We make motors and drives for machine builders, on our own motor lines. Customers with small turntables and feeders want a closed-loop stepper motor with a hollow shaft, so that a hose or wires can run through the axis.

1. Volume is 10,000 a year. Shorter and longer versions will follow, and should reuse most of the tooling.
2. Works cost should stay under 80 dollars.
3. It mounts on a NEMA 23 face: 57 mm square, four 5 mm holes on a 47.14 mm square, and a pilot of 38.1 mm (+0/-0.05), 1.6 mm high. Customers fit the screws from the motor side, with heads up to 8.5 mm across.
4. Our clamp hubs need a plain 16 mm shaft, with 25 mm of it clear of the pilot. A 10 mm hose must pass straight through from end to end.
5. Holding torque is 1.89 N m, in full steps of 1.8 degrees. Top speed is 1000 rpm.
6. The shaft carries 75 N sideways, 20 mm in front of the mounting face, and 15 N along its axis.
7. Our drive feeds two phases with 4.2 A each from 36 V. It reads 1000 lines a turn and an index, as differential signals on 5 V.
8. Nothing, shaft and cables included, may reach more than 115 mm behind the mounting face or 50 mm from the axis. Mass is at most 1.5 kg.
9. Motor and encoder have separate cables, which run on through the machine's plate beside the motor. A damaged cable or encoder must be changeable without taking out the rotor.
10. It is sealed to IP65 and works from -20 to 50 °C, energised without pause. It is bolted to an aluminium plate of at least 250 x 250 x 6 mm.

**Design reasoning**

## What the loads ask

- **Steps:** two phases divide a tooth pitch by four, so 360 / (4 x 1.8) gives 50 rotor teeth.
- **Torque:** at a rotor radius of 17.42 mm, 1.89 N m is 108 N of pull round the rim.
- **Side load:** the bearings stand 61 mm apart. The front one carries 75 x 89 / 61 = 109 N, the rear one 34 N.
- **Shaft:** a 12 mm bore passes the hose and leaves a 2 mm wall under the 16 mm hub. Bending in front of the bearing is 75 N x 24 mm / 275 mm³ = 6.5 MPa, and torsion is 1890 / 550 = 3.4 MPa. Strength doesn't choose the material.
- **Heat:** 2 x 4.2² x 0.56 ohm = 20 W in the cold winding, 26 W at 100 °C. It leaves through the stack and the flange.

## Where encoder, cables and magnets go

| Choice | Option | At the brief's limits | Result |
|---|---|---|---|
| Encoder | Magnet and chip on the axis | They block the hose | Out |
| | Magnetic ring round the shaft | 1000 lines on a 31 mm track are 0.1 mm apart, too fine to magnetise; it must interpolate and be calibrated | Out |
| | Optical disc behind the rear bearing | Cover adds 20 mm; shaft ends 102 mm behind the flange | Chosen |
| Cable exit | From the rear | A 6.5 mm cable bent at five diameters adds 32.5 mm: 96 + 32.5 = 128.5 mm | Over 115 |
| | Straight out sideways | 28.5 + 32.5 = 61 mm from the axis | Over 50 |
| | Forward, from a side cover | Cover reaches 44 mm from the axis | Chosen |
| Rotor | One magnet, two 22 mm cores | 518 mm² of magnet x 1.2 T = 0.62 mWb, over 2,408 mm² of rim: 0.26 T, so about half the torque | Out |
| | Two magnets, four 11 mm cores | The same flux per magnet over half the rim: 0.52 T | Chosen |

## Torque from a 54 mm stack

The stator has eight poles of six teeth. Poles stand 45 degrees apart, which is 6.25 tooth pitches, so neighbours are a quarter pitch apart and belong to different phases. Each pole has 19 turns of 0.63 mm wire; four coils in series make a phase.

I estimate 1.90 to 1.96 N m, which leaves little margin. Back-EMF at 1000 rpm is an estimated 35 V on a 36 V supply, so running torque there will be well below holding torque. The drive is direct, without a reducer.

## An air gap of 0.08 mm

The bore is 35 mm and the rotor 34.84 mm. Each bell therefore centres in the stator bore itself, and its spigot and bearing seat are cut in one chucking. The errors add up to 0.008 + 0.010 + 0.011 + 0.005 + 0.005 = 0.039 mm, and 0.050 mm with hot bells. With bearing play, magnetic pull and side load all one way, I estimate 0.068 mm. That needs a honed bore and a rotor ground on its journals.

The 6903 bearings have a 17 mm bore, which passes over the 16 mm shaft. Their 30 mm outside passes the stator bore, so the finished rotor goes in whole. They are ordered with C3 clearance, because the press fit and the warm brass journal swell the inner rings.

## A shaft that magnets ignore

A steel tube of 19/12 mm would carry 170 mm² x 1.6 T = 0.27 mWb past each magnet, over two fifths of its flux. Austenitic stainless steel avoids this but turns slowly. The cost aim decides for free-cutting brass.

Brass is soft, so the shaft seals have twin lips without springs and run on polished tracks.

## Keeping the disc out of its read head

The rear bearing sits on fixed shoulders, beside the encoder. A wave washer at the front preloads both bearings with 60 N, four times the axial load. If a harder pull flattens it, the shaft moves 0.5 mm; the disc has 1 mm to the near prong.

Two dowels place the encoder board on the rear bell, and two pegs place the read head in the board. Nothing is aligned by hand.

## Water and cables

An O-ring closes the encoder cover, and sealant the stack's faces. The cable cover stands across the seam between rear bell and encoder cover, so its rubber seal has a separate window on each casting. Thread lock closes the cover's screw holes.

Ribs of the cover and of a clamp bite each jacket by 0.6 mm a side. The cores lie slack behind them and end in latched plugs, rated 5 A for the phases and 1 A for the encoder. The phase plug sits beside the hot winding, so its derating must be checked with Molex. No cable crosses the moving joint.

## Pieces and processes

| Piece | Material | Process | What it asks of the shape |
|---|---|---|---|
| Front bell, rear bell, encoder cover | Aluminium A380 | Die-cast, turned, milled, drilled or tapped, painted | Draft; 0.4 mm stock on machined faces |
| Stator and rotor laminations | Steel M400-50A, 0.5 mm | Stamped, interlocked, bonded; honed or ground | Four pegs a sheet; plain holes in each pack's last |
| Coil insulators | PA6-GF30 | Injection moulded | Parted on the caps |
| Cable cover, clamp | PA6-GF30 | Injection moulded | Drafted ribs, no slides |
| Cable seal | NBR | Pressed in a mould | One slide for both cable holes |
| Hollow shaft | Brass C360 | Turned, keyway milled, polished | Outside diameters in one chucking |
| Rotor spacer, encoder hub | Aluminium 6061-T6 | Turned; hub drilled and tapped | Round, parted off |
| Tie screws | Steel C10C | Cold-headed, rolled, zinc plated | Shank near pitch diameter |
| Connection and encoder boards | FR4 | Etched, reflowed | Parts on one face |

At 10,000 a year the castings repay their dies, where bells milled from bar would waste most of the metal. Zinc would cast as well, but the castings weigh about 0.16 kg in aluminium; zinc would add 0.23 kg, 15% of the mass allowed.

The rotor's teeth lie a quarter pitch off the key. A core turned over is then offset by half a tooth pitch, so all four cores come from the same sheets.

Bought parts are bearings, magnets, seals, O-ring, washer, code disc, read head, plugs and sockets, terminal pins, dowels, standard screws, wire, slot film and cable.

## Building and servicing it

1. Line the stator, fit insulators, wind it and solder on the connection board.
2. Bond cores, magnets and spacer on the shaft, grind the rotor, press on the bearings and magnetise.
3. Set the stator on the rear bell. Lower the rotor on a mandrel, then add washer and front bell.
4. Tighten four M3 tie screws from the front. They reach 5.3 mm into the rear bell.
5. Lock the encoder hub on its shoulder, slide the board in from the side, press in its dowels and screw it down.
6. Fit the encoder cover, plug in both cables, and close seal, clamp and cable cover.

For a cable, the cable cover, clamp and seal come off. For the encoder, its cover comes off too, and hub and board slide off together. The rotor stays put.

## Check against the brief

| Target | Verdict |
|---|---|
| Reuse of tooling | Met: another length changes sheet counts, shaft, tie screws and liners; castings, insulators and lamination dies stay |
| 80 dollars | Not costed; brass, die castings and one rotor outline for all cores serve it. Parts and line time must be priced before release |
| NEMA 23, 8.5 mm heads | Met: pilot 38.08 mm, 0.3 mm beside each head. Open: 5 mm holes leave M5 screws no sure play; the buyer must be asked for 5.5 mm holes or a thinner screw |
| Hub and hose | Met: 27.9 mm of full diameter beyond the pilot, 12 mm bore |
| 1.8 degree steps | Met by 50 teeth |
| 1.89 N m | To be tested; slim margin. Magnets 60 K warmer lose about 7% of their flux, which is more than that, so the warm torque must be worked out and the magnet grade raised if it falls short |
| 1000 rpm on 36 V | To be tested, with phase inductance, which may come out high; the torque left at this speed must first be calculated and put to the buyer |
| 75 N and 15 N | Shaft stress met: 6.5 MPa, even doubled for notches, against about 140 MPa in fatigue. 15 N met by the 60 N preload; air gap under load to be tested |
| Drive and encoder signals | Met for the 4.2 A winding, 1000 lines and index. Differential signals are open: the 5 V line driver belongs on the encoder board but isn't drawn, and must be added |
| 115 mm, 50 mm, 1.5 kg | Met by the motor: 102 mm, 44 mm, under 1.35 kg. Missed by the cables: as drawn, they swing out to about 54 mm. They must be rerouted straight forward, which keeps them within 39 mm |
| Cables and service | Met; grip on the jackets to be tested |
| IP65 | To be tested; springless lips on brass are the weak spot |
| -20 to 50 °C | To be tested: I estimate 100 °C in the winding and 85 °C at the encoder. The latter is already the limit of the JST GH plug, so a type for more heat is needed. Without the plate, the drive must be set to 3 A |

design.py (build123d, millimetres) builds the pieces and their assembly, and ends with product, the parts list, where each made piece names the folder of its shop programs. Its other words: bodies: what moves as one, the first standing still; joins: how the copies of a body hold; joints: a tree, each at 0 in the pose drawn; flexible: thin and springy; cables: drawn only; order: each copy with the way it comes from, and how far; show: about six seconds of the product at work; stands: false if it is held, hung or bolted down; mounted: what a wall, door or bench holds; in_place: wound, tied or threaded where it sits; yearly: how many are made in a year; spec: the ratings, loads, sizes and flows of such a product; drives: what moves each axis; tools: tool points with their payload; tolerances: datums, sizes and fits that matter, by piece. Part 1 of 2:

FILE: design.py
"""57 mm closed-loop hybrid stepper motor with a hollow shaft and a 1000-line optical encoder.

The shaft stands along z with its rear end on z = 0; the cable cover faces -y.
"""
import math
from functools import cache

from build123d import *


# ---- Levels along the shaft
REAR_STUB = 6
COVER_LENGTH = 20
REAR_BELL_LENGTH = 11.5
SHEET = 0.5  # lamination thickness
STATOR_SHEETS = 108
STACK = STATOR_SHEETS * SHEET
FRONT_BELL_LENGTH = 10.5
FRONT_STUB = 30
Z_COVER = REAR_STUB
Z_REAR_BELL = Z_COVER + COVER_LENGTH
Z_STACK = Z_REAR_BELL + REAR_BELL_LENGTH
Z_FRONT_BELL = Z_STACK + STACK
Z_FLANGE = Z_FRONT_BELL + FRONT_BELL_LENGTH
SHAFT_LENGTH = Z_FLANGE + FRONT_STUB

# ---- Frame and flange: NEMA 23 (NEMA ICS 16)
FRAME = 57
STACK_SIZE = 56.4
REAR_BELL_SIZE = 56.8
CHANNEL = (9.4, 9.2)  # corner channel, from the side and from the cable face
FRONT_CHANNEL = (9.5, 9.5)  # room behind each ear for the head of an ISO 4762 M5
COVER_CHANNEL = (9.4, 8.8)  # the encoder cover's ribs stand a little proud
CHANNEL_R, EDGE_R = 4, 2
EAR_THICK, EAR_R = 5, 3
MOUNT_PITCH, MOUNT_D = 47.14, 5
PILOT_D, PILOT_HIGH = 38.08, 1.6  # 38.1 +0/-0.05
FACE_RECESS_D, FACE_RECESS_DEEP, PILOT_UNDERCUT = 48, 0.8, 0.2
TIE_X, TIE_Y = 25, 16
TIE_LENGTH, TIE_THREAD, TIE_SHANK_D = 67, 9, 2.7
TIE_HEAD_D, TIE_HEAD_HIGH, CROSS, CROSS_WIDE, CROSS_DEEP = 5.5, 2.3, 2.8, 0.7, 1.4
NOTCH_R, NOTCH_MOUTH, NOTCH_DEEP = 3.3, 9.4, 2.8
M3, M3_CLEAR = 3, 3.4
M2_5, M2_5_CLEAR = 2.5, 2.8

# ---- Die castings
STOCK = 0.4  # on faces that are machined
DRAFT, CORE_DRAFT = 0.75, 2
CAST_R, CORE_R = 0.8, 0.5
LEAD_IN, RELIEF = 0.3, 0.3
BELL_POCKET, BELL_POCKET_R = 25.5, 2  # octagonal room for the coil ends, axis to flat
FRONT_POCKET_DEEP, BELL_FLOOR = 6.7, 2.5
HUB_D, HUB_SPIGOT_D, HUB_SPIGOT_HIGH = 36, 35, 2  # each bell centres in the stator bore
SEAT_D, SEAT_RELIEF_D, SEAT_RELIEF_DEEP = 30, 26, 0.5  # bearing seat, H6: the ring slides
FRONT_SEAT_DEEP, REAR_SEAT_FLOOR = 7, 3.5
SHAFT_HOLE_D = 20
HUB_FLAT, TAB_ROOM = 16.7, 1.4  # the rear bell makes room for the phase socket
LEAD_WINDOW, LEAD_WINDOW_R, LEAD_WINDOW_AT = (14, 3.6), 1.6, 4.8  # closed all round, so the rim seals on the stack
SPIGOT_D, SPIGOT_BORE, SPIGOT_HIGH = 49.95, 45, 3.5  # carries the encoder cover
GROOVE_D, GROOVE_WIDE, GROOVE_FROM = 48.4, 1.5, 0.9
O_RING_D, O_RING_CORD = 48, 1
BOSS_D, BOSS_CIRCLE, BOSS_ANGLES = 6, 20.5, (45, 225, 315)  # for the encoder board
DOWEL_D, DOWEL_LONG, DOWEL_ANGLES = 2.5, 8, (135, 300)  # they set that board to the bearing seat
DOWEL_DEEP, DOWEL_DRILL, DOWEL_DRILL_DEEP = 4, 2.3, 4.5
DOWEL_REAM = 2.48  # a press fit for the m6 pin, also in the warm bell: nothing else keeps it off the code disc
REGISTER_D, REGISTER_DEEP = 50, 4
COVER_FLOOR, COVER_BOSS_D, COVER_BOSS_HIGH = 2.5, 29, 5.2
SCREW_POCKET_R, SCREW_POCKET_DEEP = 3.5, 4.5
COVER_SCREW_LENGTH = 20
PLUG_WINDOW, PLUG_WINDOW_R, PLUG_WINDOW_AT = (16, 12), 3.5, 9.8  # with room for a fingertip on the plug's latch

# ---- Stator: 8 poles of 6 teeth
POLES, POLE_TEETH = 8, 6
BORE_D, HONE_STOCK = 35, 0.05  # honed in the stack
INTERLOCK_D, INTERLOCK_HIGH, INTERLOCK_TAPER = 1.5, 0.25, 5  # the die wedges each sheet's pegs into the next, so that whole packs leave it
STATOR_INTERLOCK = (15, 24.5)
YOKE = 24.8  # axis to the flat behind each pole
POLE_WIDE, SHOE_BACK, SHOE_TIP_R = 5.5, 19.6, 19.4
SLOT_MOUTH, SLOT_R = 2, 0.5
STATOR_GAP_WIDE, STATOR_GAP_DEEP = 1.4, 1
LINER_PLAY, LINER_THICK, LINER_PROUD, LINER_LIP = 0.03, 0.25, 0.9, 2.2  # film that lines each slot
PLATE_THICK, PLATE_BORE_R, INSULATOR_DRAFT = 1, 18.6, 0.5
RIM_IN, RIM_OUT, RIM_HIGH = 24, 25, 5
GUARD_THICK, GUARD_WIDE, KEY_POST = 1.3, 11.4, (0.9, 2)
BLOCK_FROM, BLOCK_HIGH, BLOCK_DEEP = (21.8, 6.8), 3.2, 2  # in each slot's corner: it centres the insulator and holds two pins
PIN_D, PIN_LONG, PIN_DEEP, PIN_AT = 0.8, 7, 3, (22.8, 7.9)
COIL_IN, COIL_OUT, COIL_BUILD = 20.1, 23.9, 2.7  # four layers of wire
WIRE_D, WRAP_HIGH = 0.68, 1.5  # over the enamel; two turns round each pin
RING_THICK, RING_BORE_R, RING_OUT, PIN_HOLE, RING_NOTCH = 1.2, 19, 24.8, 1.1, (0.9, 2.4)
TAB_FROM, TAB_TO, TAB_WIDE, TAB_INNER_WIDE = 17.3, 26.5, 14.4, 9
PHASE_SOCKET, PHASE_SOCKET_AT, PHASE_PITCH = (11.95, 7.6, 2), 22.25, 2  # Molex Pico-Lock 2.0, 4 ways
PHASE_PLUG, PHASE_PLUG_OUT = (9.6, 7, 1.6), 1.8
Z_RING = Z_STACK - RIM_HIGH - RING_THICK
Z_PHASE_PLUG = Z_RING - PHASE_SOCKET[2] / 2
PHASE_PLUG_Y = -PHASE_SOCKET_AT - PHASE_SOCKET[1] / 2 - PHASE_PLUG_OUT

# ---- Rotor: 50 teeth, two pairs of cores
TEETH = 50
TOOTH_PITCH = 360 / TEETH
# The rotor stands off centre by 0.039 at most: spigot in the honed bore 0.008, seat to spigot 0.010, ring in its seat 0.011,
# the bearing's run-out 0.005, rotor to its journals 0.005; and by 0.011 more with the bells 80 K warmer.
# A side load that overcomes the preload adds half of the bearing's own play.
AIR_GAP = 0.08
ROTOR_D = BORE_D - 2 * AIR_GAP
GRIND_STOCK = 0.1  # it is ground on its journals, which takes out the play of the cores and the run-out of their seat
ROTOR_GAP_WIDE, ROTOR_GAP_DEEP = 1.3, 1.1
CORE_SHEETS = 22
CORE = CORE_SHEETS * SHEET
MAGNET_D, MAGNET_BORE, MAGNET_THICK = 32, 19.1, 2
ROTOR_LENGTH = 4 * CORE + 2 * MAGNET_THICK
Z_ROTOR = Z_STACK + (STACK - ROTOR_LENGTH) / 2
CORE_SEAT_D, CORE_BORE = 19, 19.03
ROTOR_INTERLOCK_R = 13
KEYWAY_WIDE, KEYWAY_FLOOR, KEY_WIDE, KEY_TIP = 3, 8.7, 2.92, 8.8  # the key only orients a core; a comb lines up the teeth while the glue cures
SPACER_D, SPACER_NOSE = 26, 0.6

# ---- Shaft, bearings and seals
SHAFT_D, SHAFT_BORE, SHAFT_CHAMFER = 16, 12, 0.5
JOURNAL_D, COLLAR_D, SHOULDER_D = 17.01, 21, 16.9  # the rear bearing slips over the encoder hub's shoulder
BEARING_BORE, BEARING_D, BEARING_WIDE = 17, 30, 7  # 6903-2Z/C3
BEARING_GRADE = "bearing steel, 2Z shields, clearance C3"  # ISO 5753; the warm brass journal swells the inner ring
INNER_RING_D, SHIELD_BORE, SHIELD_D, BALL_CIRCLE, BALL_D = 21.2, 21.7, 26.5, 23.5, 3.5
WASHER_D, WASHER_BORE, WASHER_THICK, WASHER_HIGH = 29.6, 24.7, 0.5, 1  # it lies flat, without taking a set, before the code disc can touch the read head
SEAL_D, SEAL_WIDE = 24, 4
# The rear bearing sits on shoulders and the wave washer is at the front, so no stack of sheets lies between code disc and read head.
Z_REAR_BEARING = Z_REAR_BELL + REAR_SEAT_FLOOR
Z_COLLAR = Z_REAR_BEARING + BEARING_WIDE
Z_SPACER = Z_ROTOR + ROTOR_LENGTH
Z_WASHER = Z_FRONT_BELL + FRONT_SEAT_DEEP - WASHER_HIGH
Z_FRONT_BEARING = Z_WASHER - BEARING_WIDE
Z_CORE_SEAT = Z_FRONT_BEARING - 0.7  # its front end

# ---- Encoder
BOARD_D, BOARD_THICK, BOARD_SLOT, BOARD_HOLE, BOARD_DOWEL_HOLE = 48, 1.6, 18, 2.7, 2.6
DISC_D, DISC_BORE, DISC_THICK = 35, 18, 0.05
DISC_HUB_D, DISC_HUB_BORE, DISC_HUB_LONG, DISC_HUB_BREAK = 22, 16.01, 5, 0.1
DISC_SPIGOT_D, DISC_SPIGOT_HIGH = 17.97, 1.2
HEAD_FROM, HEAD_TO, HEAD_WIDE, HEAD_HIGH = 12.5, 22.8, 13, 8.8
HEAD_THROAT, HEAD_PRONG, HEAD_GAP = 18.5, 5, 1.7
DISC_AIR = 1  # to the near prong, with the hub on its shoulder
HEAD_LEAD_X, HEAD_LEAD = (15, 17.5, 20), (0.6, 1.4, 0.25)
HEAD_PEGS, PEG_D, PEG_LONG, PEG_HOLE = ((17.5, -3.2), (17.5, 3.2)), 1.5, 1.4, 1.55
SOCKET_Y, SOCKET, PLUG, PLUG_OUT, PLUG_PITCH = -20.2, (13.25, 4.05, 4.25), (11.25, 5.7, 3.2), 3.1, 1.25  # JST GH, 8 ways
PLUG_Y = SOCKET_Y - SOCKET[1] / 2 - PLUG_OUT
Z_BOARD = Z_REAR_BELL - SPIGOT_HIGH  # the face that lies on the bosses
Z_PARTS = Z_BOARD - BOARD_THICK  # the face that carries the parts
Z_DISC = Z_PARTS - HEAD_PRONG - DISC_AIR
Z_SHOULDER = Z_DISC + DISC_HUB_LONG
Z_PLUG = Z_PARTS - SOCKET[2] / 2

# ---- Cable cover
PAD_Y = STACK_SIZE / 2  # its seat is level with the stack
Z_HOOD, HOOD_SIZE, HOOD_HIGH, HOOD_R = 7, 33, 14.5, 0.6
HOOD_TOP_WIDE, HOOD_SIDE_HIGH = 24, 3.5
HOOD_REAR_HIGH, HOOD_REAR_BEVEL = 8.5, 5
HOOD_SCREW_X, HOOD_SCREW_Z = 12.5, (15.5, 31.5)
SCALLOP_WIDE, SCALLOP_FLOOR = 5.6, 4.2
HOOD_WALL, SCALLOP_WALL, HOOD_SCREW_LENGTH = 2, 1.1, 8
MOULD_DRAFT = 1
LIP_WIDE, LIP_HIGH, FOOT_WIDE = 0.9, 1.9, 4.6  # the lip and the screws' feet stand on the castings
LIP_LIFT = 0.3  # over the stack
GASKET_THICK, GASKET_PLAY = 2.5, 0.15
GASKET_WINDOWS = ((16, 4, 15), (14.4, 21.6, 27.3))  # width, from, to: one on each casting
CABLE_D, CABLE_X, CABLE_HIGH = 6.5, 5.1, 7
ARCH_R, ARCH_SPLAY, SQUEEZE = 4.1, 3, 0.2
GROMMET_BORE, GROMMET_R, GROMMET_THICK = 6.3, 5, 1.8

# ---- Cable clamp, from the cable cover's rear wall and its seat
GRIP_AT, GRIP_THICK, GRIP_BITE = (25.9, 28.2), 1, 0.6  # two ribs of the cover and two of the clamp bite each jacket
GRIP_WIDE, GRIP_DOWN_TO, GRIP_UP_TO = 18.4, 7.4, 5.5
JACKET_END = 23
CLAMP_WIDE, CLAMP_TO, CLAMP_THICK, CLAMP_WINDOW = 16.6, 28.8, 1.2, (14, 21.2, 25.3)
BAR_WIDE, BAR_FROM, BAR_TO, BAR_THICK = 28.4, 15.6, 20, 2  # it lies across the seam between the castings
BEAD_WIDE, BEAD_AT, BEAD_LOOP_FROM = 0.8, 17, 19.9
CLAMP_FOOT, CLAMP_FOOT_AT = (3, 1.2), (5.4, 26.4)
PRESSER_FROM, PRESSER_THICK = 9.5, 1.4  # ribs of the cover that hold the bar down

TIES = [(sx * TIE_X, sy * TIE_Y) for sx, sy in ((1, 1), (-1, 1), (-1, -1), (1, -1))]
BOSSES, DOWELS = ([(BOSS_CIRCLE * math.cos(math.radians(a)), BOSS_CIRCLE * math.sin(math.radians(a))) for a in angles] for angles in (BOSS_ANGLES, DOWEL_ANGLES))
HOOD_SCREWS = [(sx * HOOD_SCREW_X, z) for z in HOOD_SCREW_Z for sx in (-1, 1)]
HEAD_LEADS = [(x, side * (HEAD_WIDE + HEAD_LEAD[1]) / 2) for side in (-1, 1) for x in HEAD_LEAD_X]
POLE_STEP = 360 / POLES
UP = (Align.CENTER, Align.CENTER, Align.MIN)
DOWN = (Align.CENTER, Align.CENTER, Align.MAX)


def polar(r, angle):
    return r * math.cos(math.radians(angle)), r * math.sin(math.radians(angle))


def turned(point, angle):
    """The point, turned about the axis."""
    c, s = polar(1, angle)
    return point[0] * c - point[1] * s, point[0] * s + point[1] * c


def lean(height, angle):
    return height * math.tan(math.radians(angle))


def level(z):
    return Plane.XY.offset(z)


# ======== Sketches that several pieces share


def frame_outline(size, channel=CHANNEL):
    """The square frame with its four corner channels."""
    with BuildSketch(mode=Mode.PRIVATE) as outline:
        Rectangle(size, size - 2 * channel[1])
        Rectangle(size - 2 * channel[0], size)
        fillet([v for v in outline.vertices() if max(abs(v.X), abs(v.Y)) < size / 2 - 1], CHANNEL_R)
        fillet([v for v in outline.vertices() if max(abs(v.X), abs(v.Y)) > size / 2 - 0.01], EDGE_R)
    return outline.sketch


def octagon(to_flat, radius, more=0):
    """Its flat toward -y lies further out by more."""
    with BuildSketch(mode=Mode.PRIVATE) as shape:
        Rectangle(2 * to_flat, 2 * to_flat, rotation=POLE_STEP)
        with Locations((0, -more / 2)):
            Rectangle(2 * to_flat, 2 * to_flat + more, mode=Mode.INTERSECT)
        fillet(shape.vertices(), radius)
    return shape.sketch


def band(wide, start, end, radius):
    """A rounded rectangle across the y axis, from y = start to y = end."""
    with BuildSketch(mode=Mode.PRIVATE) as shape:
        with Locations((0, (start + end) / 2)):
            RectangleRounded(wide, abs(end - start), radius)
    return shape.sketch


def half_section(points):
    """A closed (radius, z) outline, to be revolved about z."""
    with BuildSketch(Plane.XZ, mode=Mode.PRIVATE) as section:
        with BuildLine():
            Polyline(*points, close=True)
        make_face()
    return section.sketch


def slot_corners(inset=0.0, mouth_from=BORE_D / 2 - 1):
    """One winding slot, lying along +x, from its mouth round and back; inset moves its walls inward."""
    half = POLE_STEP / 2
    tip = Vector(math.sqrt(SHOE_TIP_R**2 - (SLOT_MOUTH / 2) ** 2), -SLOT_MOUTH / 2)
    root = Vector(turned((SHOE_BACK, POLE_WIDE / 2), -half))
    back = (root - tip).normalized()
    tip, root = (p + Vector(-back.Y, back.X) * inset for p in (tip, root))
    side = Vector(turned((0, POLE_WIDE / 2 + inset), -half))
    across = Vector(polar(1, 90 - half))
    root += back * ((side - root).dot(across) / back.dot(across))
    tip += back * ((-SLOT_MOUTH / 2 - tip.Y) / back.Y)
    wall = [(mouth_from, tip.Y), (tip.X, tip.Y), (root.X, root.Y), turned((YOKE - inset, POLE_WIDE / 2 + inset), -half)]
    return [*wall, ((YOKE - inset) / polar(1, half)[0], 0), *[(x, -y) for x, y in reversed(wall)]]


def slot(inset=0.0, radius=SLOT_R):
    with BuildSketch(mode=Mode.PRIVATE) as shape:
        Polygon(*slot_corners(inset), align=None)
        fillet(shape.vertices(), radius)
    return shape.sketch


# The gaps between the teeth: radii of the centres of their round ends, and their angles
STATOR_GAP = (BORE_D / 2 - 0.2, BORE_D / 2 + STATOR_GAP_DEEP - STATOR_GAP_WIDE / 2)
STATOR_GAP_ANGLES = [p * POLE_STEP + (k + 1 - POLE_TEETH / 2) * TOOTH_PITCH for p in range(POLES) for k in range(POLE_TEETH - 1)]
ROTOR_GAP = (ROTOR_D / 2 - ROTOR_GAP_DEEP + ROTOR_GAP_WIDE / 2, ROTOR_D / 2 + 0.25)
ROTOR_GAP_ANGLES = [(k + 0.25) * TOOTH_PITCH for k in range(TEETH)]  # a quarter pitch off the key: a core turned over is offset by half a tooth


STATOR_INTERLOCKS = [(sx * STATOR_INTERLOCK[0], sy * STATOR_INTERLOCK[1]) for sx in (-1, 1) for sy in (-1, 1)]
ROTOR_INTERLOCKS = [polar(ROTOR_INTERLOCK_R, a) for a in range(45, 360, 90)]


def interlocked(outline, places, last):
    """A sheet with pits below and pegs above; the last of a pack has plain holes, so that the pack ends flat."""
    with BuildPart(mode=Mode.PRIVATE) as sheet:
        extrude(outline, amount=SHEET)
        with BuildSketch() as interlocks:
            with Locations(*places):
                Circle(INTERLOCK_D / 2)
        if last:
            extrude(amount=SHEET, mode=Mode.SUBTRACT)
        else:
            extrude(amount=INTERLOCK_HIGH, taper=INTERLOCK_TAPER, mode=Mode.SUBTRACT)
            extrude(level(SHEET) * interlocks.sketch, amount=INTERLOCK_HIGH, taper=INTERLOCK_TAPER)
    return sheet.part


# ======== Stator


@cache
def stator_outline():
    with BuildSketch(mode=Mode.PRIVATE) as outline:
        add(frame_outline(STACK_SIZE))
        Circle(BORE_D / 2, mode=Mode.SUBTRACT)
        with PolarLocations(0, POLES, start_angle=POLE_STEP / 2):
            add(slot(), mode=Mode.SUBTRACT)
        with Locations(*[Rot(0, 0, a) for a in STATOR_GAP_ANGLES]):
            SlotCenterPoint((sum(STATOR_GAP) / 2, 0), (STATOR_GAP[1], 0), STATOR_GAP_WIDE, mode=Mode.SUBTRACT)
        with Locations(*TIES):
            Circle(M3_CLEAR / 2, mode=Mode.SUBTRACT)
    return outline.sketch


def make_stator_lamination():
    return interlocked(stator_outline(), STATOR_INTERLOCKS, last=False)


def make_stator_end_lamination():
    return interlocked(stator_outline(), STATOR_INTERLOCKS, last=True)


def make_slot_liner():
    """For the slot on +x, from a lip behind one pole shoe round to the other; it stands proud of both ends of the stack."""
    _, tip, *corners, other_tip, _ = (Vector(p) for p in slot_corners(LINER_PLAY))
    lips = [root + (end - root).normalized() * LINER_LIP for root, end in ((corners[0], tip), (corners[-1], other_tip))]
    with BuildPart() as liner:
        with BuildSketch():
            with BuildLine():
                FilletPolyline(lips[0], *corners, lips[1], radius=SLOT_R)
                offset(amount=LINER_THICK, side=Side.LEFT)
            make_face()
        extrude(amount=STACK + 2 * LINER_PROUD)
    return liner.part


PINS = [[turned((PIN_AT[0], side * PIN_AT[1]), k * POLE_STEP) for side in (-1, 1)] for k in range(POLES)]


def make_coil_insulator():
    """A cap on z = 0 for each pole; rim and guards hold the coil ends and carry the connection board, which one post keys."""
    corner = [turned(p, -POLE_STEP / 2) for p in (BLOCK_FROM, (RIM_IN + 0.5, BLOCK_FROM[1]))]
    with BuildSketch() as block:
        Polygon(*corner, ((RIM_IN + 0.5) / polar(1, POLE_STEP / 2)[0], 0), *[(x, -y) for x, y in reversed(corner)], align=None)
        fillet(block.vertices(), 0.3)
    with BuildPart() as insulator:
        with BuildSketch():  # caps
            add(octagon(YOKE - 0.1, BELL_POCKET_R))
            Circle(PLATE_BORE_R, mode=Mode.SUBTRACT)
            with PolarLocations(0, POLES, start_angle=POLE_STEP / 2):
                add(slot(), mode=Mode.SUBTRACT)
        extrude(amount=PLATE_THICK)
        with BuildSketch(level(PLATE_THICK)):  # rim
            add(octagon(RIM_OUT, BELL_POCKET_R))
            add(octagon(RIM_IN, SLOT_R), mode=Mode.SUBTRACT)
        extrude(amount=RIM_HIGH - PLATE_THICK, taper=INSULATOR_DRAFT)
        with BuildSketch(level(PLATE_THICK)):  # guards
            Circle(PLATE_BORE_R + GUARD_THICK)
            Circle(PLATE_BORE_R + 0.1, mode=Mode.SUBTRACT)
            with PolarLocations(PLATE_BORE_R, POLES, start_angle=POLE_STEP / 2):
                Rectangle(6, math.radians(POLE_STEP) * PLATE_BORE_R - GUARD_WIDE, mode=Mode.SUBTRACT)
        extrude(amount=RIM_HIGH - PLATE_THICK, taper=INSULATOR_DRAFT)
        with BuildSketch(level(-BLOCK_DEEP)):  # blocks, which reach down into the lined slots
            with PolarLocations(0, POLES, start_angle=POLE_STEP / 2):
                add(block.sketch)
            add(octagon(YOKE - 2 * LINER_PLAY - LINER_THICK - 0.05, SLOT_R), mode=Mode.INTERSECT)
        extrude(amount=BLOCK_DEEP + BLOCK_HIGH)
        with Locations(*[(x, y, BLOCK_HIGH) for pair in PINS for x, y in pair]):
            Cylinder(PIN_D / 2, PIN_DEEP, align=DOWN, mode=Mode.SUBTRACT)
        with BuildSketch(level(RIM_HIGH)):
            with Locations(((RIM_IN + RIM_OUT) / 2, 0)):
                RectangleRounded(*KEY_POST, 0.4)
        extrude(amount=RING_THICK)
    return insulator.part


def make_terminal_pin():
    with BuildPart() as pin:
        Cylinder(PIN_D / 2, PIN_LONG, align=UP)
        chamfer(pin.edges().filter_by(GeomType.CIRCLE), 0.2)
    return pin.part


def make_coil():
    """Round the pole on +x, about the middle of the stack; each end is wrapped round a terminal pin. Its 19 turns are one solid"""
    wide, long = POLE_WIDE + 2 * (2 * LINER_PLAY + LINER_THICK), STACK + 2 * PLATE_THICK
    z_wrap = -STACK / 2 - BLOCK_HIGH - 0.1
    pins = [(PIN_AT[0], side * PIN_AT[1]) for side in (-1, 1)]
    with BuildPart() as coil:
        with BuildSketch(Plane.YZ.offset(COIL_IN)):
            RectangleRounded(wide + 2 * COIL_BUILD, long + 2 * COIL_BUILD, COIL_BUILD)
            Rectangle(wide, long, mode=Mode.SUBTRACT)
        turns = extrude(amount=COIL_OUT - COIL_IN)
        for face in turns.faces().filter_by(Axis.X):
            fillet(face.outer_wire().edges(), 0.4)
        with Locations((PIN_AT[0] - PIN_D / 2, 0, z_wrap - WRAP_HIGH / 3)):
            Cylinder(WIRE_D / 2, 2 * PIN_AT[1], rotation=(90, 0, 0))
        with BuildSketch(level(z_wrap)):
            with Locations(*pins):
                Circle(PIN_D / 2 + WIRE_D)
        extrude(amount=-WRAP_HIGH)
        with BuildSketch(level(z_wrap)):
            with Locations(*pins):
                Circle(PIN_D / 2 + 0.02)
        extrude(amount=-WRAP_HIGH, mode=Mode.SUBTRACT)
    return coil.part


def make_connection_board():
    """The phase socket lies on top, on the tab at +y; it is fitted turned over."""
    with BuildPart() as board:
        with BuildSketch() as outline:
            RegularPolygon(RING_OUT, POLES, major_radius=False, rotation=POLE_STEP / 2)
            Circle(RING_BORE_R, mode=Mode.SUBTRACT)
            add(band(TAB_WIDE, RING_BORE_R + 1, TAB_TO, 0.5))
            add(band(TAB_INNER_WIDE, TAB_FROM, RING_BORE_R + 2, 0.5))
            with Locations((RING_OUT, 0)):
                RectangleRounded(2 * RING_NOTCH[0], RING_NOTCH[1], 0.5, mode=Mode.SUBTRACT)
            fillet([v for v in outline.vertices() if any(abs(abs(v.X) - wide / 2) < 0.01 and low < v.Y < high for wide, low, high in
                                                         ((TAB_WIDE, RING_OUT - 0.1, RING_OUT + 0.1), (TAB_INNER_WIDE, TAB_FROM + 1, RING_BORE_R)))], 0.5)
            with Locations(*[pin for pair in PINS for pin in pair]):
                Circle(PIN_HOLE / 2, mode=Mode.SUBTRACT)
        extrude(amount=RING_THICK)
    return board.part


def make_phase_socket():
    """About its middle, with the mouth toward -y and a rib that keys the plug."""
    with BuildPart() as socket:
        Box(*PHASE_SOCKET)
        with Locations((0, -PHASE_SOCKET[1] / 2 - PHASE_PLUG_OUT, 0)):
            Box(*PHASE_PLUG, align=(Align.CENTER, Align.MIN, Align.CENTER), mode=Mode.SUBTRACT)
        with Locations((PHASE_PLUG[0] / 2, 0, PHASE_PLUG[2] / 2)):
            Box(1.2, PHASE_SOCKET[1], 0.4)
    return socket.part


def make_phase_plug():
    """The wires enter at y = 0."""
    with BuildPart() as plug:
        Box(*PHASE_PLUG, align=(Align.CENTER, Align.MIN, Align.CENTER))
        Box(PHASE_SOCKET[0] - 0.5, PHASE_PLUG_OUT - 0.1, PHASE_SOCKET[2] - 0.1, align=(Align.CENTER, Align.MIN, Align.CENTER))  # grip; tweezers free the latch at each side
        with Locations((PHASE_PLUG[0] / 2, PHASE_PLUG_OUT - 0.1, PHASE_PLUG[2] / 2)):
            Box(1.2, PHASE_PLUG[1], 0.4, align=(Align.CENTER, Align.MIN, Align.CENTER), mode=Mode.SUBTRACT)
        with BuildSketch(Plane.XZ):
            with GridLocations(PHASE_PITCH, 0, 4, 1):
                Rectangle(1.5, 1.5)
        extrude(amount=-1, mode=Mode.SUBTRACT)
    return plug.part


# The tie screw's head from the shank to its crown, as (radius, z)
TIE_HEAD = [(TIE_SHANK_D / 2, 0), (TIE_HEAD_D / 2, 0), (TIE_HEAD_D / 2, TIE_HEAD_HIGH), (0, TIE_HEAD_HIGH)]
TIE_HEAD_R = 1
CROSS_OUTLINE = [turned(p, a) for a in range(0, 360, 90) for p in ((CROSS / 2, -CROSS_WIDE / 2), (CROSS / 2, CROSS_WIDE / 2), (CROSS_WIDE / 2, CROSS_WIDE / 2))]


def make_tie_screw():
    """A pan head screw made to the stack's length, its M3 thread rolled up from the shank."""
    thread = [(0, -TIE_LENGTH), (M3 / 2, -TIE_LENGTH), (M3 / 2, TIE_THREAD - TIE_LENGTH), (TIE_SHANK_D / 2, TIE_THREAD - TIE_LENGTH)]
    with BuildPart() as tie:
        revolve(half_section(thread + TIE_HEAD), Axis.Z)
        fillet(tie.edges().filter_by(GeomType.CIRCLE).sort_by(Axis.Z)[-1], TIE_HEAD_R)
        with BuildSketch(level(TIE_HEAD_HIGH)):
            Polygon(*CROSS_OUTLINE, align=None)
        extrude(amount=-CROSS_DEEP, mode=Mode.SUBTRACT)
    return tie.part


# ======== Rotor


@cache
def rotor_outline():
    """The key lies on +x."""
    with BuildSketch(mode=Mode.PRIVATE) as outline:
        Circle(ROTOR_D / 2)
        with Locations(*[Rot(0, 0, a) for a in ROTOR_GAP_ANGLES]):
            SlotCenterPoint((sum(ROTOR_GAP) / 2, 0), (ROTOR_GAP[1], 0), ROTOR_GAP_WIDE, mode=Mode.SUBTRACT)
        Circle(CORE_BORE / 2, mode=Mode.SUBTRACT)
        with Locations((KEY_TIP, 0)):
            RectangleRounded(2, KEY_WIDE, 0.25, align=(Align.MIN, Align.CENTER))
    return outline.sketch


def make_rotor_lamination():
    return interlocked(rotor_outline(), ROTOR_INTERLOCKS, last=False)


def make_rotor_end_lamination():
    return interlocked(rotor_outline(), ROTOR_INTERLOCKS, last=True)


def make_ring_magnet():
    with BuildPart() as magnet:
        Cylinder(MAGNET_D / 2, MAGNET_THICK, align=UP)
        Hole(MAGNET_BORE / 2)
        chamfer(magnet.edges().filter_by(GeomType.CIRCLE), 0.2)
    return magnet.part


# The shaft's outside from the rear end to the front end, as (diameter, z)
SHAFT_OUTSIDE = [
    (SHAFT_D - 2 * SHAFT_CHAMFER, 0), (SHAFT_D, SHAFT_CHAMFER),
    (SHAFT_D, Z_SHOULDER - 1), (SHAFT_D - RELIEF, Z_SHOULDER - 0.5), (SHAFT_D - RELIEF, Z_SHOULDER), (SHOULDER_D, Z_SHOULDER),
    (SHOULDER_D, Z_REAR_BEARING - 1), (JOURNAL_D, Z_REAR_BEARING), (JOURNAL_D, Z_COLLAR), (COLLAR_D, Z_COLLAR), (COLLAR_D, Z_ROTOR),
    (CORE_SEAT_D - RELIEF, Z_ROTOR), (CORE_SEAT_D - RELIEF, Z_ROTOR + 0.5), (CORE_SEAT_D, Z_ROTOR + 1),
    (CORE_SEAT_D, Z_CORE_SEAT - LEAD_IN), (CORE_SEAT_D - 2 * LEAD_IN, Z_CORE_SEAT), (JOURNAL_D, Z_CORE_SEAT),
    (JOURNAL_D, Z_FRONT_BEARING + BEARING_WIDE - LEAD_IN), (SHAFT_D, Z_FRONT_BEARING + BEARING_WIDE + 0.6),
    (SHAFT_D, SHAFT_LENGTH - SHAFT_CHAMFER), (SHAFT_D - 2 * SHAFT_CHAMFER, SHAFT_LENGTH),
]


def make_hollow_shaft():
    bore = [(SHAFT_BORE + 2 * LEAD_IN, SHAFT_LENGTH), (SHAFT_BORE, SHAFT_LENGTH - LEAD_IN), (SHAFT_BORE, LEAD_IN), (SHAFT_BORE + 2 * LEAD_IN, 0)]
    with BuildPart() as shaft:
        revolve(half_section([(d / 2, z) for d, z in SHAFT_OUTSIDE + bore]), Axis.Z)
        with Locations((KEYWAY_FLOOR, 0, Z_COLLAR - 1)):  # keyway for the cores
            Box(3, KEYWAY_WIDE, Z_CORE_SEAT - Z_COLLAR + 2, align=(Align.MIN, Align.CENTER, Align.MIN), mode=Mode.SUBTRACT)
    return shaft.part


SPACER_LONG = Z_FRONT_BEARING - Z_SPACER


def make_rotor_spacer():
    """Its nose bears on the front bearing's inner ring, its flange on the cores.

    It is picked from lengths 0.2 apart to suit the two stacks, which sets the wave washer's height; one length is made here
    """
    with BuildPart() as spacer:
        Cylinder(COLLAR_D / 2, SPACER_NOSE, align=UP)
        with Locations((0, 0, SPACER_NOSE)):
            Cylinder(SPACER_D / 2, SPACER_LONG - SPACER_NOSE, align=UP)
        Hole(CORE_BORE / 2)
        chamfer(spacer.edges().filter_by(GeomType.CIRCLE).group_by(Axis.Z)[-1], LEAD_IN)
    return spacer.part


# ======== Castings: first as cast, then machined. A web closes each centre hole and takes the sprue.


def hub(flat=None):
    with BuildSketch(mode=Mode.PRIVATE) as shape:
        Circle(HUB_D / 2)
        if flat:
            split(bisect_by=Plane.XZ.offset(flat), keep=Keep.BOTTOM)
            fillet([v for v in shape.vertices() if abs(v.Y + flat) < 0.01], BELL_POCKET_R)
    return shape.sketch


def bell_pocket(mouth, floor, socket=False):
    """The octagonal room between the levels mouth and floor, round the bearing hub."""
    way = math.copysign(1, floor - mouth)
    with BuildPart(mode=Mode.PRIVATE) as pocket:
        with BuildSketch(level(mouth)):
            add(octagon(BELL_POCKET, BELL_POCKET_R, TAB_ROOM if socket else 0))
            add(hub(socket and HUB_FLAT), mode=Mode.SUBTRACT)
        extrude(amount=abs(floor - mouth), dir=(0, 0, way), taper=CORE_DRAFT)
        fillet(pocket.faces().sort_by(Axis.Z)[-1 if way > 0 else 0].edges(), CORE_R)
    return pocket.part


def cored(d, mouth, floor):
    """A round core that leaves STOCK a side in a bore of diameter d."""
    r = d / 2 - STOCK + 0.1
    core = half_section([(0, mouth), (r, mouth), (r - lean(abs(floor - mouth), CORE_DRAFT), floor), (0, floor)])
    return core.face().fillet_2d(CORE_R, [v for v in core.vertices() if v.X > 1 and abs(v.Z - floor) < 0.01])


def padded(size, channel=CHANNEL):
    """The frame, with stock on the side where the cable cover's seat is milled."""
    with BuildSketch(mode=Mode.PRIVATE) as outline:
        add(frame_outline(size, channel))
        with Locations((0, -size / 2)):
            RectangleRounded(size - 2 * (channel[0] + EDGE_R), 2 * STOCK, 0.3)
    return outline.sketch


FRONT_PARTING = FRONT_BELL_LENGTH - EAR_THICK
PILOT_TOP = FRONT_BELL_LENGTH + PILOT_HIGH


@cache
def front_bell_casting():
    """z = 0 is the face on the stack."""
    top, hub_end = FRONT_BELL_LENGTH + STOCK, -HUB_SPIGOT_HIGH - STOCK
    recess = FRONT_BELL_LENGTH - FACE_RECESS_DEEP
    with BuildPart() as bell:
        extrude(level(FRONT_PARTING) * frame_outline(FRAME, FRONT_CHANNEL), amount=FRONT_PARTING + STOCK, dir=(0, 0, -1), taper=CORE_DRAFT)
        with BuildSketch(level(FRONT_PARTING)):
            RectangleRounded(FRAME, FRAME, EAR_R)
        extrude(amount=EAR_THICK + STOCK, taper=CORE_DRAFT)
        revolve(half_section([(0, recess), (FACE_RECESS_D / 2 - 0.5, recess), (FACE_RECESS_D / 2, top), (0, top)]), Axis.Z, mode=Mode.SUBTRACT)
        with BuildSketch(level(recess)):
            Circle(PILOT_D / 2 + STOCK + 0.1)
        extrude(amount=PILOT_TOP + STOCK - recess, taper=CORE_DRAFT)
        fillet(bell.edges().filter_by_position(Axis.Z, recess - 0.01, recess + 0.01), CORE_R)
        with BuildSketch(level(-STOCK)):
            Circle(HUB_D / 2)
        extrude(amount=-HUB_SPIGOT_HIGH, taper=CORE_DRAFT)
        add(bell_pocket(-STOCK, FRONT_POCKET_DEEP), mode=Mode.SUBTRACT)
        revolve(cored(SEAT_D, hub_end, FRONT_SEAT_DEEP - STOCK), Axis.Z, mode=Mode.SUBTRACT)
        revolve(cored(SEAL_D, PILOT_TOP + STOCK, PILOT_TOP - SEAL_WIDE + STOCK), Axis.Z, mode=Mode.SUBTRACT)
        with BuildSketch(level(FRONT_BELL_LENGTH - NOTCH_DEEP)):  # open pockets for the tie screws' heads
            for x, y in TIES:
                with Locations(Location((x, y), 0 if x > 0 else 180)):
                    add(notch())
        extrude(amount=NOTCH_DEEP + 1, taper=-CORE_DRAFT, mode=Mode.SUBTRACT)
    return bell.part


def notch():
    flare = math.degrees(math.atan2(NOTCH_MOUTH / 2, FRAME / 2 - TIE_X) - math.asin(NOTCH_R / math.hypot(NOTCH_MOUTH / 2, FRAME / 2 - TIE_X)))
    start = Vector(polar(NOTCH_R, 90 + flare))
    end = start + Vector(polar(6, flare))
    with BuildSketch(mode=Mode.PRIVATE) as shape:
        with BuildLine():
            ThreePointArc(start, (-NOTCH_R, 0), (start.X, -start.Y))
            Polyline(start, end, (end.X, -end.Y), (start.X, -start.Y))
        make_face()
    return shape.sketch


# Turned outlines, as (diameter, z)
FRONT_SEAT = [
    (SEAT_D + 2 * LEAD_IN, -HUB_SPIGOT_HIGH), (SEAT_D, LEAD_IN - HUB_SPIGOT_HIGH), (SEAT_D, FRONT_SEAT_DEEP),
    (SHAFT_HOLE_D, FRONT_SEAT_DEEP), (SHAFT_HOLE_D, PILOT_TOP),
]


def seal_seat(face, way):
    """From the outside face inward, so that a seal can be changed without opening the motor."""
    floor = face + way * SEAL_WIDE
    return [(SEAL_D + 2 * LEAD_IN, face), (SEAL_D, face + way * 0.6), (SEAL_D, floor), (SHAFT_HOLE_D, floor), (SHAFT_HOLE_D, floor + way * 2)]


def hub_spigot(face, way):
    """From the hub's end out over the face that lies on the stack."""
    end, root = face + way * HUB_SPIGOT_HIGH, face - way * RELIEF
    return [(HUB_SPIGOT_D - 2 * LEAD_IN, end), (HUB_SPIGOT_D, end - way * LEAD_IN), (HUB_SPIGOT_D, root), (HUB_D + 2, root), (HUB_D + 4, face), (2 * FRAME, face)]


def turned_off(outline, beyond):
    """What the lathe takes off: all between the axis, the outline and the level beyond."""
    return half_section([(0, outline[0][1]), *[(d / 2, z) for d, z in outline], (outline[-1][0] / 2, beyond), (0, beyond)])


PILOT = [
    (PILOT_D - 2 * LEAD_IN, PILOT_TOP), (PILOT_D, PILOT_TOP - LEAD_IN), (PILOT_D, FRONT_BELL_LENGTH - PILOT_UNDERCUT),
    (PILOT_D + 3, FRONT_BELL_LENGTH - PILOT_UNDERCUT), (PILOT_D + 5, FRONT_BELL_LENGTH), (2 * FRAME, FRONT_BELL_LENGTH),
]
MOUNTS = [(sx * MOUNT_PITCH / 2, sy * MOUNT_PITCH / 2) for sx, sy in ((1, 1), (-1, 1), (-1, -1), (1, -1))]


def make_front_bell():
    with BuildPart() as bell:
        add(front_bell_casting())
        revolve(turned_off(hub_spigot(0, -1), -5), Axis.Z, mode=Mode.SUBTRACT)
        revolve(turned_off(PILOT, PILOT_TOP + 2), Axis.Z, mode=Mode.SUBTRACT)
        revolve(turned_off(FRONT_SEAT[::-1], -5), Axis.Z, mode=Mode.SUBTRACT)
        revolve(turned_off(seal_seat(PILOT_TOP, -1)[::-1], PILOT_TOP + 2), Axis.Z, mode=Mode.SUBTRACT)
        with Locations(*MOUNTS):
            Hole(MOUNT_D / 2)
        with Locations(*TIES):
            Hole(M3_CLEAR / 2)
    return bell.part


@cache
def rear_bell_casting():
    """z = 0 is the face under the encoder cover."""
    top, ring_end = REAR_BELL_LENGTH + STOCK, -SPIGOT_HIGH - STOCK
    with BuildPart() as bell:
        extrude(level(-STOCK) * padded(REAR_BELL_SIZE), amount=top + STOCK, dir=(0, 0, 1), taper=DRAFT)
        extrude(level(top) * hub(HUB_FLAT), amount=HUB_SPIGOT_HIGH, taper=CORE_DRAFT)
        add(bell_pocket(top, BELL_FLOOR, socket=True), mode=Mode.SUBTRACT)
        revolve(cored(SEAT_D, top + HUB_SPIGOT_HIGH, REAR_SEAT_FLOOR + STOCK), Axis.Z, mode=Mode.SUBTRACT)
        with BuildSketch(level(-STOCK)):
            Circle(SPIGOT_D / 2 + STOCK + 0.1)
        extrude(amount=-SPIGOT_HIGH, taper=CORE_DRAFT)
        fillet(bell.edges().filter_by_position(Axis.Z, -STOCK - 0.01, 0.01 - STOCK).sort_by(SortBy.LENGTH)[-1], CORE_R)
        with BuildSketch(level(ring_end)) as room:  # behind the encoder board, between its bosses
            Circle(SPIGOT_BORE / 2)
            for a in BOSS_ANGLES + DOWEL_ANGLES:
                with Locations(polar(BOSS_CIRCLE + 2, a)):
                    SlotCenterToCenter(4, BOSS_D, rotation=a, mode=Mode.SUBTRACT)
            nook = room.vertices().sort_by_distance(polar(BOSS_CIRCLE, (BOSS_ANGLES[2] + DOWEL_ANGLES[1]) / 2))[0]  # where two bosses run together
            fillet([nook, *[v for v in room.vertices() if abs(math.hypot(v.X, v.Y) - SPIGOT_BORE / 2) < 0.01 and abs(v.Y) > 1]], 1)
        extrude(amount=-ring_end, taper=2 * CORE_DRAFT, mode=Mode.SUBTRACT)
        fillet(bell.edges().filter_by_position(Axis.Z, -0.01, 0.01), CORE_R)
    return bell.part


REAR_SEAT = [
    (SEAT_D + 2 * LEAD_IN, REAR_BELL_LENGTH + HUB_SPIGOT_HIGH), (SEAT_D, REAR_BELL_LENGTH + HUB_SPIGOT_HIGH - LEAD_IN),
    (SEAT_D, REAR_SEAT_FLOOR), (SEAT_RELIEF_D, REAR_SEAT_FLOOR), (SEAT_RELIEF_D - 1, REAR_SEAT_FLOOR - SEAT_RELIEF_DEEP),
    (SHAFT_HOLE_D, REAR_SEAT_FLOOR - SEAT_RELIEF_DEEP), (SHAFT_HOLE_D, -1),
]
SPIGOT = [(SPIGOT_D - 2 * LEAD_IN, -SPIGOT_HIGH), (SPIGOT_D, LEAD_IN - SPIGOT_HIGH), (SPIGOT_D, 0), (2 * FRAME, 0)]


def mill_pad(z0):
    """The cable cover's seat and its two tapped holes, on the casting that starts at z0."""
    with BuildPart(mode=Mode.PRIVATE) as cut:
        with Locations((0, -PAD_Y, 0)):
            Box(FRAME, 2, 2 * FRAME, align=(Align.CENTER, Align.MAX, Align.CENTER))
        with BuildSketch(Plane.XZ.offset(PAD_Y)):
            with Locations(*[(x, z - z0) for x, z in HOOD_SCREWS if 0 < z - z0 < COVER_LENGTH]):
                Circle(M2_5 / 2)
        extrude(amount=-9)
    return cut.part


def dowel_hole():
    """Drilled and reamed, from z = 0 up."""
    r, drill = DOWEL_REAM / 2, DOWEL_DRILL / 2
    with BuildPart(mode=Mode.PRIVATE) as hole:
        revolve(half_section([(0, 0), (r, 0), (r, DOWEL_DEEP), (drill, DOWEL_DEEP), (drill, DOWEL_DRILL_DEEP), (0, DOWEL_DRILL_DEEP + lean(drill, 31))]), Axis.Z)
    return hole.part


def make_rear_bell():
    with BuildPart() as bell:
        add(rear_bell_casting())
        revolve(turned_off(hub_spigot(REAR_BELL_LENGTH, 1), 20), Axis.Z, mode=Mode.SUBTRACT)
        revolve(turned_off(REAR_SEAT[::-1], 20), Axis.Z, mode=Mode.SUBTRACT)
        revolve(turned_off(SPIGOT, -6), Axis.Z, mode=Mode.SUBTRACT)
        with BuildSketch(level(-GROOVE_FROM)):  # O-ring groove
            Circle(SPIGOT_D / 2 + 1)
            Circle(GROOVE_D / 2, mode=Mode.SUBTRACT)
        extrude(amount=-GROOVE_WIDE, mode=Mode.SUBTRACT)
        with Locations(*TIES):  # tapped through: tie screws from the front, cover screws from behind
            Hole(M3 / 2)
        with Locations(*[(x, y, 0) for x, y in BOSSES]):
            Cylinder(M2_5 / 2, 2 * (SPIGOT_HIGH + 1), mode=Mode.SUBTRACT)
        with Locations(*[(x, y, -SPIGOT_HIGH) for x, y in DOWELS]):
            add(dowel_hole(), mode=Mode.SUBTRACT)
        add(mill_pad(Z_REAR_BELL), mode=Mode.SUBTRACT)
        with BuildSketch(Plane.XZ.offset(PAD_Y)):  # the phase plug goes in through this window
            with Locations((0, LEAD_WINDOW_AT)):
                RectangleRounded(*LEAD_WINDOW, LEAD_WINDOW_R)
        extrude(amount=-3, mode=Mode.SUBTRACT)
    return bell.part


@cache
def encoder_cover_casting():
    """z = 0 is the rear face."""
    top, mouth_r = COVER_LENGTH + STOCK, REGISTER_D / 2 - STOCK + 0.1
    with BuildPart() as cover:
        extrude(level(top) * padded(FRAME, COVER_CHANNEL), amount=top, dir=(0, 0, -1), taper=DRAFT)
        with BuildSketch(level(SCREW_POCKET_DEEP)):  # corner pockets for the screws' heads
            for x, y in TIES:
                with Locations((math.copysign(TIE_X - SCREW_POCKET_R + 6, x), math.copysign(TIE_Y - SCREW_POCKET_R + 6, y))):
                    RectangleRounded(12, 12, SCREW_POCKET_R)
        extrude(amount=-SCREW_POCKET_DEEP - 1, taper=-CORE_DRAFT, mode=Mode.SUBTRACT)
        with BuildSketch(Plane.XZ) as room:
            with BuildLine():
                Polyline((0, top), (mouth_r, top), (mouth_r - lean(top - COVER_FLOOR, 1.5), COVER_FLOOR), (COVER_BOSS_D / 2 + 0.3, COVER_FLOOR),
                         (COVER_BOSS_D / 2, COVER_BOSS_HIGH), (0, COVER_BOSS_HIGH), close=True)
            make_face()
            fillet(room.vertices().group_by(Axis.Y)[0], CAST_R)
        revolve(axis=Axis.Z, mode=Mode.SUBTRACT)
        revolve(cored(SEAL_D, 0, SEAL_WIDE - STOCK), Axis.Z, mode=Mode.SUBTRACT)
    return cover.part


REGISTER = [(REGISTER_D + 1, COVER_LENGTH), (REGISTER_D, COVER_LENGTH - 0.8), (REGISTER_D, COVER_LENGTH - REGISTER_DEEP), (REGISTER_D - 2, COVER_LENGTH - REGISTER_DEEP - 1)]


def make_encoder_cover():
    with BuildPart() as cover:
        add(encoder_cover_casting())
        split(bisect_by=level(COVER_LENGTH), keep=Keep.BOTTOM)
        revolve(turned_off(REGISTER[::-1], COVER_LENGTH + 1), Axis.Z, mode=Mode.SUBTRACT)
        revolve(turned_off(seal_seat(0, 1)[::-1], -1), Axis.Z, mode=Mode.SUBTRACT)
        with Locations(*TIES):
            Hole(M3_CLEAR / 2)
        add(mill_pad(Z_COVER), mode=Mode.SUBTRACT)
        with BuildSketch(Plane.XZ.offset(PAD_Y)):  # the encoder plug goes in through this window
            with Locations((0, PLUG_WINDOW_AT)):
                RectangleRounded(*PLUG_WINDOW, PLUG_WINDOW_R)
        extrude(amount=-6, mode=Mode.SUBTRACT)
    return cover.part


# ======== Encoder


# From the spigot's end over the seat of the code disc, as (diameter, z)
DISC_SEAT = [(DISC_SPIGOT_D - 2 * LEAD_IN, -DISC_SPIGOT_HIGH), (DISC_SPIGOT_D, LEAD_IN - DISC_SPIGOT_HIGH), (DISC_SPIGOT_D, 0), (DISC_HUB_D, 0)]


def make_encoder_hub():
    """z = 0 is the seat of the code disc; its other end stops on the shaft's shoulder, and the shaft's chamfer leads it on."""
    back = [(DISC_HUB_D, DISC_HUB_LONG - LEAD_IN), (DISC_HUB_D - 2 * LEAD_IN, DISC_HUB_LONG), (DISC_HUB_BORE + 2 * DISC_HUB_BREAK, DISC_HUB_LONG),
            (DISC_HUB_BORE, DISC_HUB_LONG - DISC_HUB_BREAK), (DISC_HUB_BORE, -DISC_SPIGOT_HIGH)]
    with BuildPart() as hub:
        revolve(half_section([(d / 2, z) for d, z in DISC_SEAT + back]), Axis.Z)
        with BuildSketch(Plane.YZ):  # for the set screw
            with Locations((0, DISC_HUB_LONG / 2)):
                Circle(M3 / 2)
        extrude(amount=-DISC_HUB_D, mode=Mode.SUBTRACT)
    return hub.part


def make_code_disc():
    """Grown in nickel round its 1000 slits and the index slit, 0.05 wide on a 31 mm track; they are left plain"""
    with BuildPart() as disc:
        Cylinder(DISC_D / 2, DISC_THICK, align=DOWN)
        Hole(DISC_BORE / 2)
    return disc.part


def make_encoder_board():
    """Parts on top; it is fitted turned over. The open slot lets it slide in round the shaft, the read head over the disc."""
    with BuildPart() as board:
        with BuildSketch() as outline:
            Circle(BOARD_D / 2)
            with Locations((-BOARD_D / 2, 0)):
                SlotCenterToCenter(BOARD_D, BOARD_SLOT, mode=Mode.SUBTRACT)
            fillet([v for v in outline.vertices() if v.X < -BOARD_SLOT], 1.5)
            with Locations(*[(x, -y) for x, y in BOSSES]):
                Circle(BOARD_HOLE / 2, mode=Mode.SUBTRACT)
            with Locations(*[(x, -y) for x, y in DOWELS]):  # drilled in one run with the holes for the read head's pegs
                Circle(BOARD_DOWEL_HOLE / 2, mode=Mode.SUBTRACT)
            with Locations(*HEAD_PEGS):
                Circle(PEG_HOLE / 2, mode=Mode.SUBTRACT)
        extrude(amount=BOARD_THICK)
    return board.part


def make_read_head():
    """A fork with the lamp in one prong and the detector in the other; it hangs from z = 0, and two pegs set it in the board."""
    with BuildPart() as head:
        with BuildSketch():
            with Locations((HEAD_FROM, 0)):
                RectangleRounded(HEAD_TO - HEAD_FROM, HEAD_WIDE, 1, align=(Align.MIN, Align.CENTER))
        extrude(amount=-HEAD_HIGH)
        chamfer(head.faces().sort_by(Axis.Z)[0].edges(), 0.5)
        with Locations((0, 0, -HEAD_PRONG)):
            Box(2 * HEAD_THROAT, HEAD_WIDE, HEAD_GAP, align=DOWN, mode=Mode.SUBTRACT)
        with Locations(*HEAD_LEADS):
            Box(*HEAD_LEAD, align=DOWN)
        with Locations(*HEAD_PEGS):
            Cylinder(PEG_D / 2, PEG_LONG, align=UP)
        chamfer(head.edges().group_by(Axis.Z)[-1], LEAD_IN)
    return head.part

def make_encoder_socket():
    """About its middle, with the mouth toward -y and a rib that keys the plug."""
    with BuildPart() as socket:
        Box(*SOCKET)
        with Locations((0, -SOCKET[1] / 2 - PLUG_OUT, 0)):
            Box(*PLUG, align=(Align.CENTER, Align.MIN, Align.CENTER), mode=Mode.SUBTRACT)
        with Locations((PLUG[0] / 2, 0, PLUG[2] / 2)):
            Box(1.2, SOCKET[1], 1)
    return socket.part


def make_encoder_plug():
    """The wires enter at y = 0."""
    with BuildPart() as plug:
        Box(*PLUG, align=(Align.CENTER, Align.MIN, Align.CENTER))
        with Locations((PLUG[0] / 2, PLUG[1] / 2, PLUG[2] / 2)):
            Box(1.2, PLUG[1], 1, mode=Mode.SUBTRACT)
        with Locations((0, 0, -PLUG[2] / 2)):  # latch
            Box(4, PLUG_OUT - 0.2, 0.6, align=(Align.CENTER, Align.MIN, Align.MAX))
        with BuildSketch(Plane.XZ):
            with GridLocations(PLUG_PITCH, 0, 8, 1):
                Rectangle(1, 1.2)
        extrude(amount=-1, mode=Mode.SUBTRACT)
    return plug.part


# ======== Cable cover, seal and clamp: they stand on z = 0, with y along the shaft from the cover's rear wall


def hood_body(inset):
    """The bevelled box, smaller by inset at its walls and roof."""
    side_slope = math.atan2((HOOD_SIZE - HOOD_TOP_WIDE) / 2, HOOD_HIGH - HOOD_SIDE_HIGH)
    rear_slope = math.atan2(HOOD_REAR_BEVEL, HOOD_HIGH - HOOD_REAR_HIGH)
    bevels = [Plane((s * HOOD_SIZE / 2, 0, HOOD_SIDE_HIGH), z_dir=(s * math.cos(side_slope), 0, math.sin(side_slope))) for s in (-1, 1)]
    bevels.append(Plane((0, 0, HOOD_REAR_HIGH), z_dir=(0, -math.cos(rear_slope), math.sin(rear_slope))))
    with BuildPart(mode=Mode.PRIVATE) as body:
        with BuildSketch():
            with Locations((0, HOOD_SIZE / 2)):
                Rectangle(HOOD_SIZE - 2 * inset, HOOD_SIZE - 2 * inset)
        extrude(amount=HOOD_HIGH - inset, taper=MOULD_DRAFT)
        for bevel in bevels:
            split(bisect_by=bevel.offset(-inset), keep=Keep.BOTTOM)
        fillet([e for e in body.edges() if e.center().Z > 0.01], HOOD_R)
    return body.part


def scallops(width):
    with BuildSketch(mode=Mode.PRIVATE) as shape:
        with Locations(*[(x + math.copysign(5, x), z - Z_HOOD) for x, z in HOOD_SCREWS]):
            SlotCenterToCenter(10, width)
    return shape.sketch


def arches(radius, splay=0.0):
    """Round-topped openings about both cables, down to z = 0, on the cover's front wall."""
    with BuildSketch(Plane.XZ.offset(-HOOD_SIZE), mode=Mode.PRIVATE) as shape:
        with Locations((-CABLE_X, CABLE_HIGH), (CABLE_X, CABLE_HIGH)):
            Circle(radius)
            x, z = polar(radius, splay)
            foot = x + lean(CABLE_HIGH + z, splay)
            Polygon((-foot, -CABLE_HIGH), (foot, -CABLE_HIGH), (x, z), (-x, z), align=None)
    return shape.sketch


def grip_ribs(wide, low, high, bite):
    """Both ribs between the levels low and high, notched for the jackets; the notches lie off the cables' axes by bite."""
    with BuildPart(mode=Mode.PRIVATE) as ribs:
        with BuildSketch(level(high if bite < 0 else low)):
            with Locations(*[(0, y) for y in GRIP_AT]):
                Rectangle(wide, GRIP_THICK + 2 * lean(high - low, MOULD_DRAFT / 2))
        extrude(amount=math.copysign(high - low, bite), taper=MOULD_DRAFT / 2)
        with BuildSketch(Plane.XZ):
            with Locations((-CABLE_X, CABLE_HIGH + bite), (CABLE_X, CABLE_HIGH + bite)):
                Circle(CABLE_D / 2)
        extrude(amount=-HOOD_SIZE, mode=Mode.SUBTRACT)
    return ribs.part


@cache
def hood_room():
    """All that the mould's core forms."""
    bar_top = GASKET_THICK + BAR_THICK
    with BuildPart(mode=Mode.PRIVATE) as room:
        add(hood_body(HOOD_WALL))
        extrude(scallops(SCALLOP_WIDE + 2 * SCALLOP_WALL), amount=HOOD_HIGH, taper=-MOULD_DRAFT, mode=Mode.SUBTRACT)
        add(grip_ribs(GRIP_WIDE, GRIP_DOWN_TO, HOOD_HIGH, -GRIP_BITE), mode=Mode.SUBTRACT)
        with BuildSketch(level(bar_top)):  # pressers
            with Locations(*[(side * (PRESSER_FROM + HOOD_SIZE / 4), BEAD_AT) for side in (-1, 1)]):
                Rectangle(HOOD_SIZE / 2, PRESSER_THICK)
        extrude(amount=HOOD_HIGH - bar_top, taper=-MOULD_DRAFT / 2, mode=Mode.SUBTRACT)
        with BuildSketch():  # rebate for the seal
            with Locations((0, HOOD_SIZE / 2)):
                RectangleRounded(HOOD_SIZE - 2 * LIP_WIDE, HOOD_SIZE - 2 * LIP_WIDE, 0.5)
            add(scallops(FOOT_WIDE), mode=Mode.SUBTRACT)
        extrude(amount=LIP_HIGH)
        extrude(arches(ARCH_R, ARCH_SPLAY), amount=HOOD_WALL + 0.6, dir=(0, -1, 0))
        with Locations(*[(x, z - Z_HOOD) for x, z in HOOD_SCREWS]):
            Cylinder(M2_5_CLEAR / 2, SCALLOP_FLOOR, align=UP)
        with Locations((0, Z_STACK - Z_HOOD - 0.5, 0)):  # the lip stays off the stack
            Box(HOOD_SIZE + 2, Z_HOOD + HOOD_SIZE - Z_STACK + 1.5, LIP_LIFT, align=(Align.CENTER, Align.MIN, Align.MIN))
    return room.part


def make_cable_cover():
    with BuildPart() as hood:
        add(hood_body(0))
        extrude(level(SCALLOP_FLOOR) * scallops(SCALLOP_WIDE), amount=HOOD_HIGH, taper=-MOULD_DRAFT, mode=Mode.SUBTRACT)
        add(hood_room(), mode=Mode.SUBTRACT)
    return hood.part


GROMMET_LONG = HOOD_WALL + 0.2 + GROMMET_THICK


def make_cable_seal():
    """A flat gasket with a flanged grommet for each cable, drawn unsqueezed.

    Each window has its own sealing line on one casting; their seam runs under solid rubber and leads nowhere.
    """
    size = HOOD_SIZE - 2 * (LIP_WIDE + GASKET_PLAY)
    with BuildPart() as seal:
        with BuildSketch():
            with Locations((0, HOOD_SIZE / 2)):
                RectangleRounded(size, size, 0.5)
            for window in GASKET_WINDOWS:
                add(band(*window, 0.5), mode=Mode.SUBTRACT)
            add(scallops(FOOT_WIDE + 2 * GASKET_PLAY), mode=Mode.SUBTRACT)
        extrude(amount=GASKET_THICK)
        extrude(arches(ARCH_R + SQUEEZE, ARCH_SPLAY), amount=GROMMET_LONG, dir=(0, -1, 0))
        with BuildSketch(Plane.XZ.offset(GROMMET_LONG - HOOD_SIZE)) as flange:
            Rectangle(2 * (CABLE_X + GROMMET_R), CABLE_HIGH + GROMMET_R, align=(Align.CENTER, Align.MIN))
            fillet(flange.vertices().group_by(Axis.Y)[-1], GROMMET_R)
        extrude(amount=-GROMMET_THICK)
        with BuildSketch(Plane.XZ.offset(-HOOD_SIZE)):
            with Locations((-CABLE_X, CABLE_HIGH), (CABLE_X, CABLE_HIGH)):
                Circle(GROMMET_BORE / 2)
        extrude(amount=GROMMET_LONG, mode=Mode.SUBTRACT)
    return seal.part


def make_cable_clamp():
    """It stands on the rear bell under both jackets, in line with the cover's front screws, which draw the ribs shut.

    The beads on its underside press the seal round the phase window and behind the seam.
    """
    with BuildPart() as clamp:
        with BuildSketch(level(GASKET_THICK)):
            add(band(CLAMP_WIDE, BAR_FROM + 1, CLAMP_TO, 0.3))
            add(band(*CLAMP_WINDOW, 0.5), mode=Mode.SUBTRACT)
        extrude(amount=CLAMP_THICK)
        extrude(level(GASKET_THICK) * band(BAR_WIDE, BAR_FROM, BAR_TO, 0.5), amount=BAR_THICK)
        add(hood_body(HOOD_WALL + 0.2), mode=Mode.INTERSECT)  # the bar's ends follow the cover's bevels
        add(grip_ribs(CLAMP_WIDE - 0.2, GASKET_THICK + CLAMP_THICK, GRIP_UP_TO, GRIP_BITE))
        with BuildSketch(level(GASKET_THICK)):  # beads
            add(band(CLAMP_WIDE, BEAD_LOOP_FROM, CLAMP_TO, 1))
            add(band(CLAMP_WIDE - 2 * BEAD_WIDE, BEAD_LOOP_FROM + BEAD_WIDE, CLAMP_TO - BEAD_WIDE, 0.2), mode=Mode.SUBTRACT)
            add(band(BAR_WIDE, BEAD_AT - BEAD_WIDE / 2, BEAD_AT + BEAD_WIDE / 2, 0.2))
        extrude(amount=LIP_HIGH - GASKET_THICK)
        with BuildSketch():  # feet
            with Locations(*[(side * CLAMP_FOOT_AT[0], CLAMP_FOOT_AT[1]) for side in (-1, 1)]):
                RectangleRounded(*CLAMP_FOOT, 0.3)
        extrude(amount=GASKET_THICK)
    return clamp.part
